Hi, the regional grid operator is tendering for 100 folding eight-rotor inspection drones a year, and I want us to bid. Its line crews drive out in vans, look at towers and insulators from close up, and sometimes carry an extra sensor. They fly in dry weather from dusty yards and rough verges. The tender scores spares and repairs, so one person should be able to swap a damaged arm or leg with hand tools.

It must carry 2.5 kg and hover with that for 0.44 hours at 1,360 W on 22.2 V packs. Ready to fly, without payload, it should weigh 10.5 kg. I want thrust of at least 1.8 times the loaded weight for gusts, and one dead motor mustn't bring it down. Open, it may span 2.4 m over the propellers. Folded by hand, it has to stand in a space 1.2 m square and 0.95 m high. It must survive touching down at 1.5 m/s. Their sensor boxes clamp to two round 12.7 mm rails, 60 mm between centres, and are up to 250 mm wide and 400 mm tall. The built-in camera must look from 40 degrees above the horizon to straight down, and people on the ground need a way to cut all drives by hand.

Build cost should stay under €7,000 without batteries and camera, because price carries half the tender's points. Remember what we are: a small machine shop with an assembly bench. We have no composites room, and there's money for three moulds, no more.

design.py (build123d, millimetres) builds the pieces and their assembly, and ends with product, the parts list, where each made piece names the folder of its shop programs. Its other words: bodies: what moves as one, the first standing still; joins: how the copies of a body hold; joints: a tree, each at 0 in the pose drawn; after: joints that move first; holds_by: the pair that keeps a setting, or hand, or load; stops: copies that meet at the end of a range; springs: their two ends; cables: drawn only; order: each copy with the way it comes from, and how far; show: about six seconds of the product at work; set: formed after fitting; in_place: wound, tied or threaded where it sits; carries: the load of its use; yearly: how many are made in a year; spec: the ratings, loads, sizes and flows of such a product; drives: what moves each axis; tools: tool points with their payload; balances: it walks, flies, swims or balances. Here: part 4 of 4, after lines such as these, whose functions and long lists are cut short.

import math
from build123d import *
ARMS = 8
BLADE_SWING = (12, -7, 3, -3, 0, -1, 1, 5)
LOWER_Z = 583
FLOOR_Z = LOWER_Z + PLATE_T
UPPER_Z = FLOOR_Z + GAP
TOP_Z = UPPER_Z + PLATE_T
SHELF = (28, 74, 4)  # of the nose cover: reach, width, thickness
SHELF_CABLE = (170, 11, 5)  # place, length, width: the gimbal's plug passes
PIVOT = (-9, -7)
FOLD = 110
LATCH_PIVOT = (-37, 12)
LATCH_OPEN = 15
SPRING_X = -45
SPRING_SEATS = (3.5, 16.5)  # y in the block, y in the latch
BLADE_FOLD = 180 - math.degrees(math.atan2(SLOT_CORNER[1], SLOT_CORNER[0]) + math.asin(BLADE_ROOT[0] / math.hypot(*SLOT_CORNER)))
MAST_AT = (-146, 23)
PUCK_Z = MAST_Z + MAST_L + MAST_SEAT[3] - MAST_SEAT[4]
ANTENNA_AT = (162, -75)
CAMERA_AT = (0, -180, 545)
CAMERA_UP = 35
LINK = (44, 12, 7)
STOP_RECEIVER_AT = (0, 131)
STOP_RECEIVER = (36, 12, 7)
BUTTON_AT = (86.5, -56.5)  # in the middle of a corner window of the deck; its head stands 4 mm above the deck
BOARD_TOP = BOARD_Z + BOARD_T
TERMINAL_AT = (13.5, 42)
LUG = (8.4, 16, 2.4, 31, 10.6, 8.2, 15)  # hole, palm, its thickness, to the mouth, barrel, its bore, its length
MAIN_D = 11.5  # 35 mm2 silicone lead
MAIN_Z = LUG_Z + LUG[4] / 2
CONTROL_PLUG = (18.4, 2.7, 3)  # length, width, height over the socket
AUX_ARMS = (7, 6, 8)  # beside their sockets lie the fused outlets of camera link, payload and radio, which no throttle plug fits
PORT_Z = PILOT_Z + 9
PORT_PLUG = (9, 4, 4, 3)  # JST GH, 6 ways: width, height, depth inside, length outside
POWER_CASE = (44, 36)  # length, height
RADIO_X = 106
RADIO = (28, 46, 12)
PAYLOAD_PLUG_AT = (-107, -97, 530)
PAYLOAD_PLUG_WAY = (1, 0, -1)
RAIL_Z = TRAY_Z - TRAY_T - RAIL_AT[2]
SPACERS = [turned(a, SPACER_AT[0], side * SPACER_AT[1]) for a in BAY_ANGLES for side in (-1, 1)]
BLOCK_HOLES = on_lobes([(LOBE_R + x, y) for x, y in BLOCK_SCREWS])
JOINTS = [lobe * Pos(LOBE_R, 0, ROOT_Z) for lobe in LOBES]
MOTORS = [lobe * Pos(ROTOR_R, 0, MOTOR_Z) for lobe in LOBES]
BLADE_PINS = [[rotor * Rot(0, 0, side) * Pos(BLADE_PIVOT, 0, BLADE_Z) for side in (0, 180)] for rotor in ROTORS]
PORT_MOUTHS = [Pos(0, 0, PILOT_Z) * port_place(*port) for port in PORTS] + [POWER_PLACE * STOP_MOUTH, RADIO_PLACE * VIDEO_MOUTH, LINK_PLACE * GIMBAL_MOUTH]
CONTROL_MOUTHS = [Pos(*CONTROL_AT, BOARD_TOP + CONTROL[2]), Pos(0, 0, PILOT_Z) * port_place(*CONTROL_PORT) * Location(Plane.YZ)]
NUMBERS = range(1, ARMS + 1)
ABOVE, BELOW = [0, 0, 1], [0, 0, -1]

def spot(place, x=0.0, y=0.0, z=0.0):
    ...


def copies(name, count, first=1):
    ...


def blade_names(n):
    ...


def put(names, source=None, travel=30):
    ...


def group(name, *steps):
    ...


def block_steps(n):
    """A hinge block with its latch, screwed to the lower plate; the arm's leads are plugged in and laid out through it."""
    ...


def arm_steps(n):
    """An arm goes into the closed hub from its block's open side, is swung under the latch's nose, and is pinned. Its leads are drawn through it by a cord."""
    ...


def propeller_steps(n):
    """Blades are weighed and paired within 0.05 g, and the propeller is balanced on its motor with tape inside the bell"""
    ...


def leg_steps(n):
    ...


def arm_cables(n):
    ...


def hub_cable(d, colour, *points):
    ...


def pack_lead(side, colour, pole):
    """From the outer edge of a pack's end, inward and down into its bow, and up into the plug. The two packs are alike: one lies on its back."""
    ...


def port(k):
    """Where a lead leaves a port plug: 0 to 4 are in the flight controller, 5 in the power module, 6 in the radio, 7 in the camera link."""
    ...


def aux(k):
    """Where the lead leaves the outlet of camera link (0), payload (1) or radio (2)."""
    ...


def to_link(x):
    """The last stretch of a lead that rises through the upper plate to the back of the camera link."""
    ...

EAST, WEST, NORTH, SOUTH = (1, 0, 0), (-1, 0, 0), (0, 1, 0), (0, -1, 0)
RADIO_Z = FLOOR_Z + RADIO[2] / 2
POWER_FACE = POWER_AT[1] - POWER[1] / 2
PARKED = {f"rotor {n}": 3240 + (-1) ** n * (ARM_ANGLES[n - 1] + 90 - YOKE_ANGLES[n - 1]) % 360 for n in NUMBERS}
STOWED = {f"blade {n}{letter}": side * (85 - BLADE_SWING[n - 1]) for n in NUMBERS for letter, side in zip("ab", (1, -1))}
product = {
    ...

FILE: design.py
    # An arm swings over its neighbour, so by hand they are folded in rounds, each a part of the way
    # A latch is pressed only to free its arm, spread or folded; then it rides on the sector, and drops in by itself at the other end
    "joints": [
        *[{"name": f"latch {n}", "type": "hinge", "on": "hub", "moves": f"latch {n}", "at": spot(JOINTS[n - 1], *LATCH_PIVOT), "axis": ABOVE, "range": [0, LATCH_OPEN]} for n in NUMBERS],
        *[{"name": f"fold {n}", "type": "hinge", "on": "hub", "moves": f"arm {n}", "at": spot(JOINTS[n - 1], *PIVOT), "axis": BELOW, "range": [0, FOLD],
           "after": {f"latch {n}": LATCH_OPEN, f"latch {(n - 2) % ARMS + 1}": LATCH_OPEN, f"fold {(n - 2) % ARMS + 1}": FOLD}, "holds_by": [f"Latch-{n}", f"Arm socket-{n}"]} for n in NUMBERS],
        *[{"name": f"rotor {n}", "type": "hinge", "on": f"arm {n}", "moves": f"rotor {n}", "at": spot(MOTORS[n - 1]), "axis": BELOW if n % 2 else ABOVE} for n in NUMBERS],
        *[{"name": f"blade {n}{letter}", "type": "hinge", "on": f"rotor {n}", "moves": f"blade {n}{letter}", "at": spot(pin), "axis": ABOVE, "range": [round(end - side * BLADE_SWING[n - 1], 1) for end in (-BLADE_FOLD, BLADE_FOLD)],
           "holds_by": [f"Blade washer-{4 * n - 2 - side}", blade]} for n in NUMBERS for letter, side, pin, blade in zip("ab", (1, -1), BLADE_PINS[n - 1], blade_names(n))],
        {"name": "camera tilt", "type": "hinge", "on": "hub", "moves": "camera", "at": list(CAMERA_AT), "axis": [1, 0, 0], "range": [CAMERA_UP - 45, CAMERA_UP + 90]},
    ],
    "stops": [stop for n in NUMBERS for stop in (
        *[{"joint": f"fold {n}", "at": end, "between": [f"Arm socket-{n}", f"Hinge block-{n}"]} for end in (0, FOLD)],
        *[{"joint": f"latch {n}", "at": end, "between": [f"Latch-{n}", f"{name}-{n}"]} for end, name in ((0, "Arm socket"), (LATCH_OPEN, "Hinge block"))])],
    "springs": [{"copy": f"Latch spring-{n}", "from": ["hub", spot(JOINTS[n - 1], SPRING_X, SPRING_SEATS[0])], "to": [f"latch {n}", spot(JOINTS[n - 1], SPRING_X, SPRING_SEATS[1])]} for n in NUMBERS],
    "drives": [*[{"joint": f"rotor {n}", "by": [f"Stator core-{n}", f"Magnet ring-{n}"], "rated": 0.8, "peak": 1.1, "speed": 27000} for n in NUMBERS],
               {"joint": "camera tilt", "by": ["Gimbal-1", "Camera-1"], "rated": 0.03, "peak": 0.06, "speed": 60}],
    "tools": [{"on": "Payload rail-1", "at": [0, 0, RAIL_Z], "payload_kg": 2.5}],
    "balances": True,
    # Supply rails
    #   22.2 V: 61 A in hover (14.5 kg, 3,100 rpm), 174 A at the motors' rated torque, 220 A at full thrust on sagged packs (37 N a rotor), 240 A at their peak.
    #     Each of two packs (160 A) -> 8 AWG silicone and its plug (180 A peak) -> its own 125 A slow fuse -> switch and current sensor (300 A)
    #     -> 35 mm2 silicone (280 A) -> lugs screwed to 250 A terminals, each in its own cell of the terminal cover -> distribution board.
    #   5 V A and 5 V B, 1 A each: two regulators on the board -> 14-way flat cable -> flight controller. With satellite receiver and receiver it takes 0.7 A, from either rail alone.
    #   22.2 V, three XT30 outlets, each with a 2 A fuse: camera link, which gives the gimbal 12 V; payload plug; data and video radio.
    # Drives, sensors and stop
    #   Motor n: three phase leads with an MR60 plug to speed controller n (40 A); that takes a 14 AWG pair from XT60 n and a twisted signal pair from small socket n. No encoder, no brake.
    #   Camera tilt: the driver and angle sensor in the gimbal, by three wires from the camera link.
    #   Video: a coaxial lead from the gimbal to the camera link, and a shielded lead from there to the radio.
    #   Stop button: a two-core lead, plugged into the power module, whose switch it opens; that cuts all drives. With the rotors turning, the pilot cuts them by radio.
    #   Stop receiver: a lead to the same plug, which feeds it 5 V. At a command from the hand-held stop transmitter it opens the same switch.
    #   Satellite receiver, receiver, data radio, current sensor, camera link: a lead each to a port of the flight controller. The antennas: a coaxial lead each.
    #   Control is on 2.4 GHz and video on 5.8 GHz, so that the radio can't deafen the receiver.
    "cables": [
        *[lead for n in NUMBERS for lead in arm_cables(n)],
        *[pack_lead(side, colour, pole) for side in (-1, 1) for colour, pole in (("red", -1), ("black", 1))],
        *[hub_cable(MAIN_D, colour, ((side * TERMINAL_AT[0], POWER_FACE, MAIN_Z), SOUTH), ((side * TERMINAL_AT[0], TERMINAL_AT[1] + LUG[3], MAIN_Z), SOUTH)) for side, colour in ((1, "red"), (-1, "black"))],
        hub_cable(3, "black", port(0), ((-105, 2, PORT_Z - 3), WEST), ((-128, -2, PORT_Z - 3), (-1, -0.2, 0)), ((-144, -6, TOP_Z), ABOVE), ((-143, 12, TOP_Z + 90), (0, 0.15, 1)), ((MAST_AT[0] + 12, MAST_AT[1] - 14, PUCK_Z), ABOVE)),
        hub_cable(2, "grey", port(1), ((RADIO[0] / 2 - RADIO_X, -4, RADIO_Z), WEST)),
        hub_cable(2, "grey", port(2), ((RADIO_X - RADIO[0] / 2, -10, RADIO_Z), EAST)),
        hub_cable(2, "grey", port(3), ((48, 28, PORT_Z), NORTH), ((40, 98, PORT_Z), NORTH), ((POWER_CASE[0] / 2, POWER_FACE + 7, PORT_Z), WEST)),
        hub_cable(1.2, "grey", (spot(CONTROL_MOUTHS[1], z=CONTROL_PLUG[2]), SOUTH), (spot(CONTROL_MOUTHS[0], z=CONTROL_PLUG[2]), BELOW)),
        hub_cable(2, "grey", port(4), *to_link(8)),
        hub_cable(2, "red", aux(0), *to_link(0)[1:]),
        hub_cable(2, "red", aux(2), ((RADIO_X - 8, -44, RADIO_Z), NORTH), ((RADIO_X - 8, -RADIO[1] / 2, RADIO_Z), NORTH)),
        hub_cable(2.5, "blue", port(6), ((86, -22, PORT_Z + 4), (-1, -0.8, 0)), ((44, -66, PORT_Z + 4), (-1, -0.8, 0)), *to_link(15)),
        *[hub_cable(1.2, colour, (spot(PORT_MOUTHS[7], PORT_PLUG[3], x), SOUTH), ((x, -164, TOP_Z + LINK[2] / 2), SOUTH), ((x, -SHELF_CABLE[0], UPPER_Z - 1), BELOW), ((x, -SHELF_CABLE[0], UPPER_Z - SHELF[2]), BELOW))
          for colour, x in (("red", -2.1), ("yellow", -0.7), ("white", 0.7), ("black", 2.1))],
        hub_cable(2, "black", aux(1), ((-82, -84, BOARD_TOP + 4), WEST), ((-120, -76, LOWER_Z), (-0.4, -0.1, -1)), ((-122, -90, 548), (0.4, -0.4, -1)), (PAYLOAD_PLUG_AT, PAYLOAD_PLUG_WAY)),
        hub_cable(2, "black", ((BUTTON_AT[0], BUTTON_AT[1] + 4.5, TOP_Z - 14), NORTH), ((76, 50, PORT_Z + 4), (-0.3, 1, 0)), (port(5)[0], WEST)),
        hub_cable(1.2, "black", ((STOP_RECEIVER[0] / 2, STOP_RECEIVER_AT[1], TOP_Z + STOP_RECEIVER[2] / 2), EAST), ((31, 134, UPPER_Z - 1), BELOW), (spot(PORT_MOUTHS[5], PORT_PLUG[3], 3), WEST)),
        *[hub_cable(2, "#b88a5a", ((side * RADIO_X, -RADIO[1] / 2, RADIO_Z), SOUTH), ((side * 125, -58, FLOOR_Z + 6), (side, -0.8, 0)), ((side * (ANTENNA_AT[0] - 4), ANTENNA_AT[1], FLOOR_Z + 4), (side, 0, 0))) for side in (-1, 1)],
    ],
    "order": [
        put("Lower plate-1"),
        *[step for n in (1, 2) for step in leg_steps(n)], put(copies("Leg block", 2), ABOVE), put(copies("Leg screw", 8), ABOVE, 45),
        put(copies("Board post", 4) + ["Power module-1", "Receiver-1", "Data radio-1"] + copies("Antenna socket", 2) + copies("Hub spacer", 16), ABOVE),
        put(copies("Unit screw", 8) + copies("Antenna nut", 2) + copies("Lower screw", len(SPACERS), len(BLOCK_HOLES) + 1), BELOW),
        put(copies("Battery post", 4), BELOW), put(copies("Battery post screw", 4), ABOVE),
        group("board", put("Distribution board-1"), put(copies("Arm socket XT60", 8) + copies("Small socket", 8) + copies("Outlet socket", 3) + copies("Power terminal", 2) + ["Control socket-1"], ABOVE)),
        put("@board", ABOVE, 45), put(copies("Damper bracket", 2), ABOVE), put(copies("Board screw", 4), ABOVE), put(copies("Damper", 4), ABOVE),
        put(copies("Cable lug", 2), ABOVE), put(copies("Terminal washer", 2), ABOVE), put(copies("Terminal screw", 2), ABOVE),
        put("Flight controller-1", ABOVE),
        *[put(f"Port plug-{k + 1}", port(k)[1], 6) for k in range(7)], put("Control plug-1", ABOVE), put("Control plug-2", list(SOUTH), 6),
        *[put(f"Outlet plug-{k + 1}", aux(k)[1], 10) for k in range(len(AUX_ARMS))],
        *[step for n in NUMBERS for step in block_steps(n)],
        put(copies("Side cover", 7) + ["Nose cover-1", "Terminal cover-1"], ABOVE, 50),
        group("mast", put("Mast foot-1"), put("Mast-1", ABOVE), put("Mast seat-1", ABOVE), put("Satellite receiver-1", ABOVE)),
        group("upper plate", put("Upper plate-1"), put(copies("Deck post", 12) + ["Stop button-1", "Stop receiver-1", "Camera link-1"], ABOVE), put("@mast", ABOVE), put(copies("Post screw", 13) + ["Button nut-1"], BELOW)),
        put("@upper plate", ABOVE), put(copies("Upper screw", 32) + copies("Cheek screw", 8) + copies("Leg block screw", 8) + copies("Side cover screw", 16) + copies("Terminal cover screw", 2), ABOVE, 90),
        *[step for n in NUMBERS for step in arm_steps(n)],
        put("Deck-1", ABOVE, 20), put(copies("Deck screw", 8), ABOVE),
        group("handle", put("Handle tube-1"), put("Handle upright-1", list(EAST), 15), put("Handle upright-2", list(WEST), 15)),
        put("@handle", ABOVE, 15), put(copies("Handle screw", 4), ABOVE, 15),
        put(["Gimbal-1", "Camera-1", "Camera lens-1"], list(SOUTH), 45), put(copies("Gimbal screw", 4), ABOVE), put("Port plug-8", port(7)[1], 6),
        *[put([f"Antenna ferrule-{n}", f"Antenna rod-{n}"], BELOW) for n in (1, 2)],
        group("battery plate", put("Battery plate-1"), put("Battery stop-1", BELOW), put(copies("Battery stop screw", 2), ABOVE), put(copies("Battery stop nut", 2), BELOW),
              put(copies("Rail hanger", 2), BELOW), put(copies("Hanger screw", 4), ABOVE), put(copies("Payload rail", 2), list(NORTH), 150),
              put(copies("Rail screw", 4), BELOW), put(copies("Rail plug", 2), list(NORTH), 15), put(copies("Rail plug", 2, 3), list(SOUTH), 15),
              put(copies("Battery pad", 4), ABOVE), {"put": copies("Battery strap", 4), "in_place": "wound"}),
        put("@battery plate", BELOW), put(copies("Battery plate screw", 4), BELOW), put("Payload plug-1", BELOW),
        *[step for n in NUMBERS for step in propeller_steps(n)], put(copies("Yoke screw", 16), ABOVE),
        put(copies("Battery", 2), list(NORTH), 200), put(copies("Battery plug", 2), BELOW, 25),
    ],
    "show": [
        {"move": {**{f"rotor {n}": 720 for n in NUMBERS}, "camera tilt": CAMERA_UP}, "seconds": 1},
        {"move": {**{f"rotor {n}": 2880 for n in NUMBERS}, "camera tilt": CAMERA_UP + 80}, "seconds": 2, "steady": True},
        {"move": {**PARKED, "camera tilt": CAMERA_UP}, "seconds": 1},
        {"move": {**STOWED, **{f"latch {n}": LATCH_OPEN for n in NUMBERS}}, "seconds": 0.8},
        {"move": {f"fold {n}": FOLD for n in NUMBERS}, "seconds": 1.6},
        {"move": {f"latch {n}": 0 for n in NUMBERS}, "seconds": 0.3},
    ],
    "carries": [{"on": copies("Payload rail", 2), "newtons": 25}],
    "spec": {"grams": 10500, "volts": 22.2, "watts": 1360, "run_hours": 0.44,
             "loads": [{"on": f"Motor base-{n}", "newtons": 37, "way": ABOVE, "at": spot(MOTORS[n - 1])} for n in (1, 6)]},
}
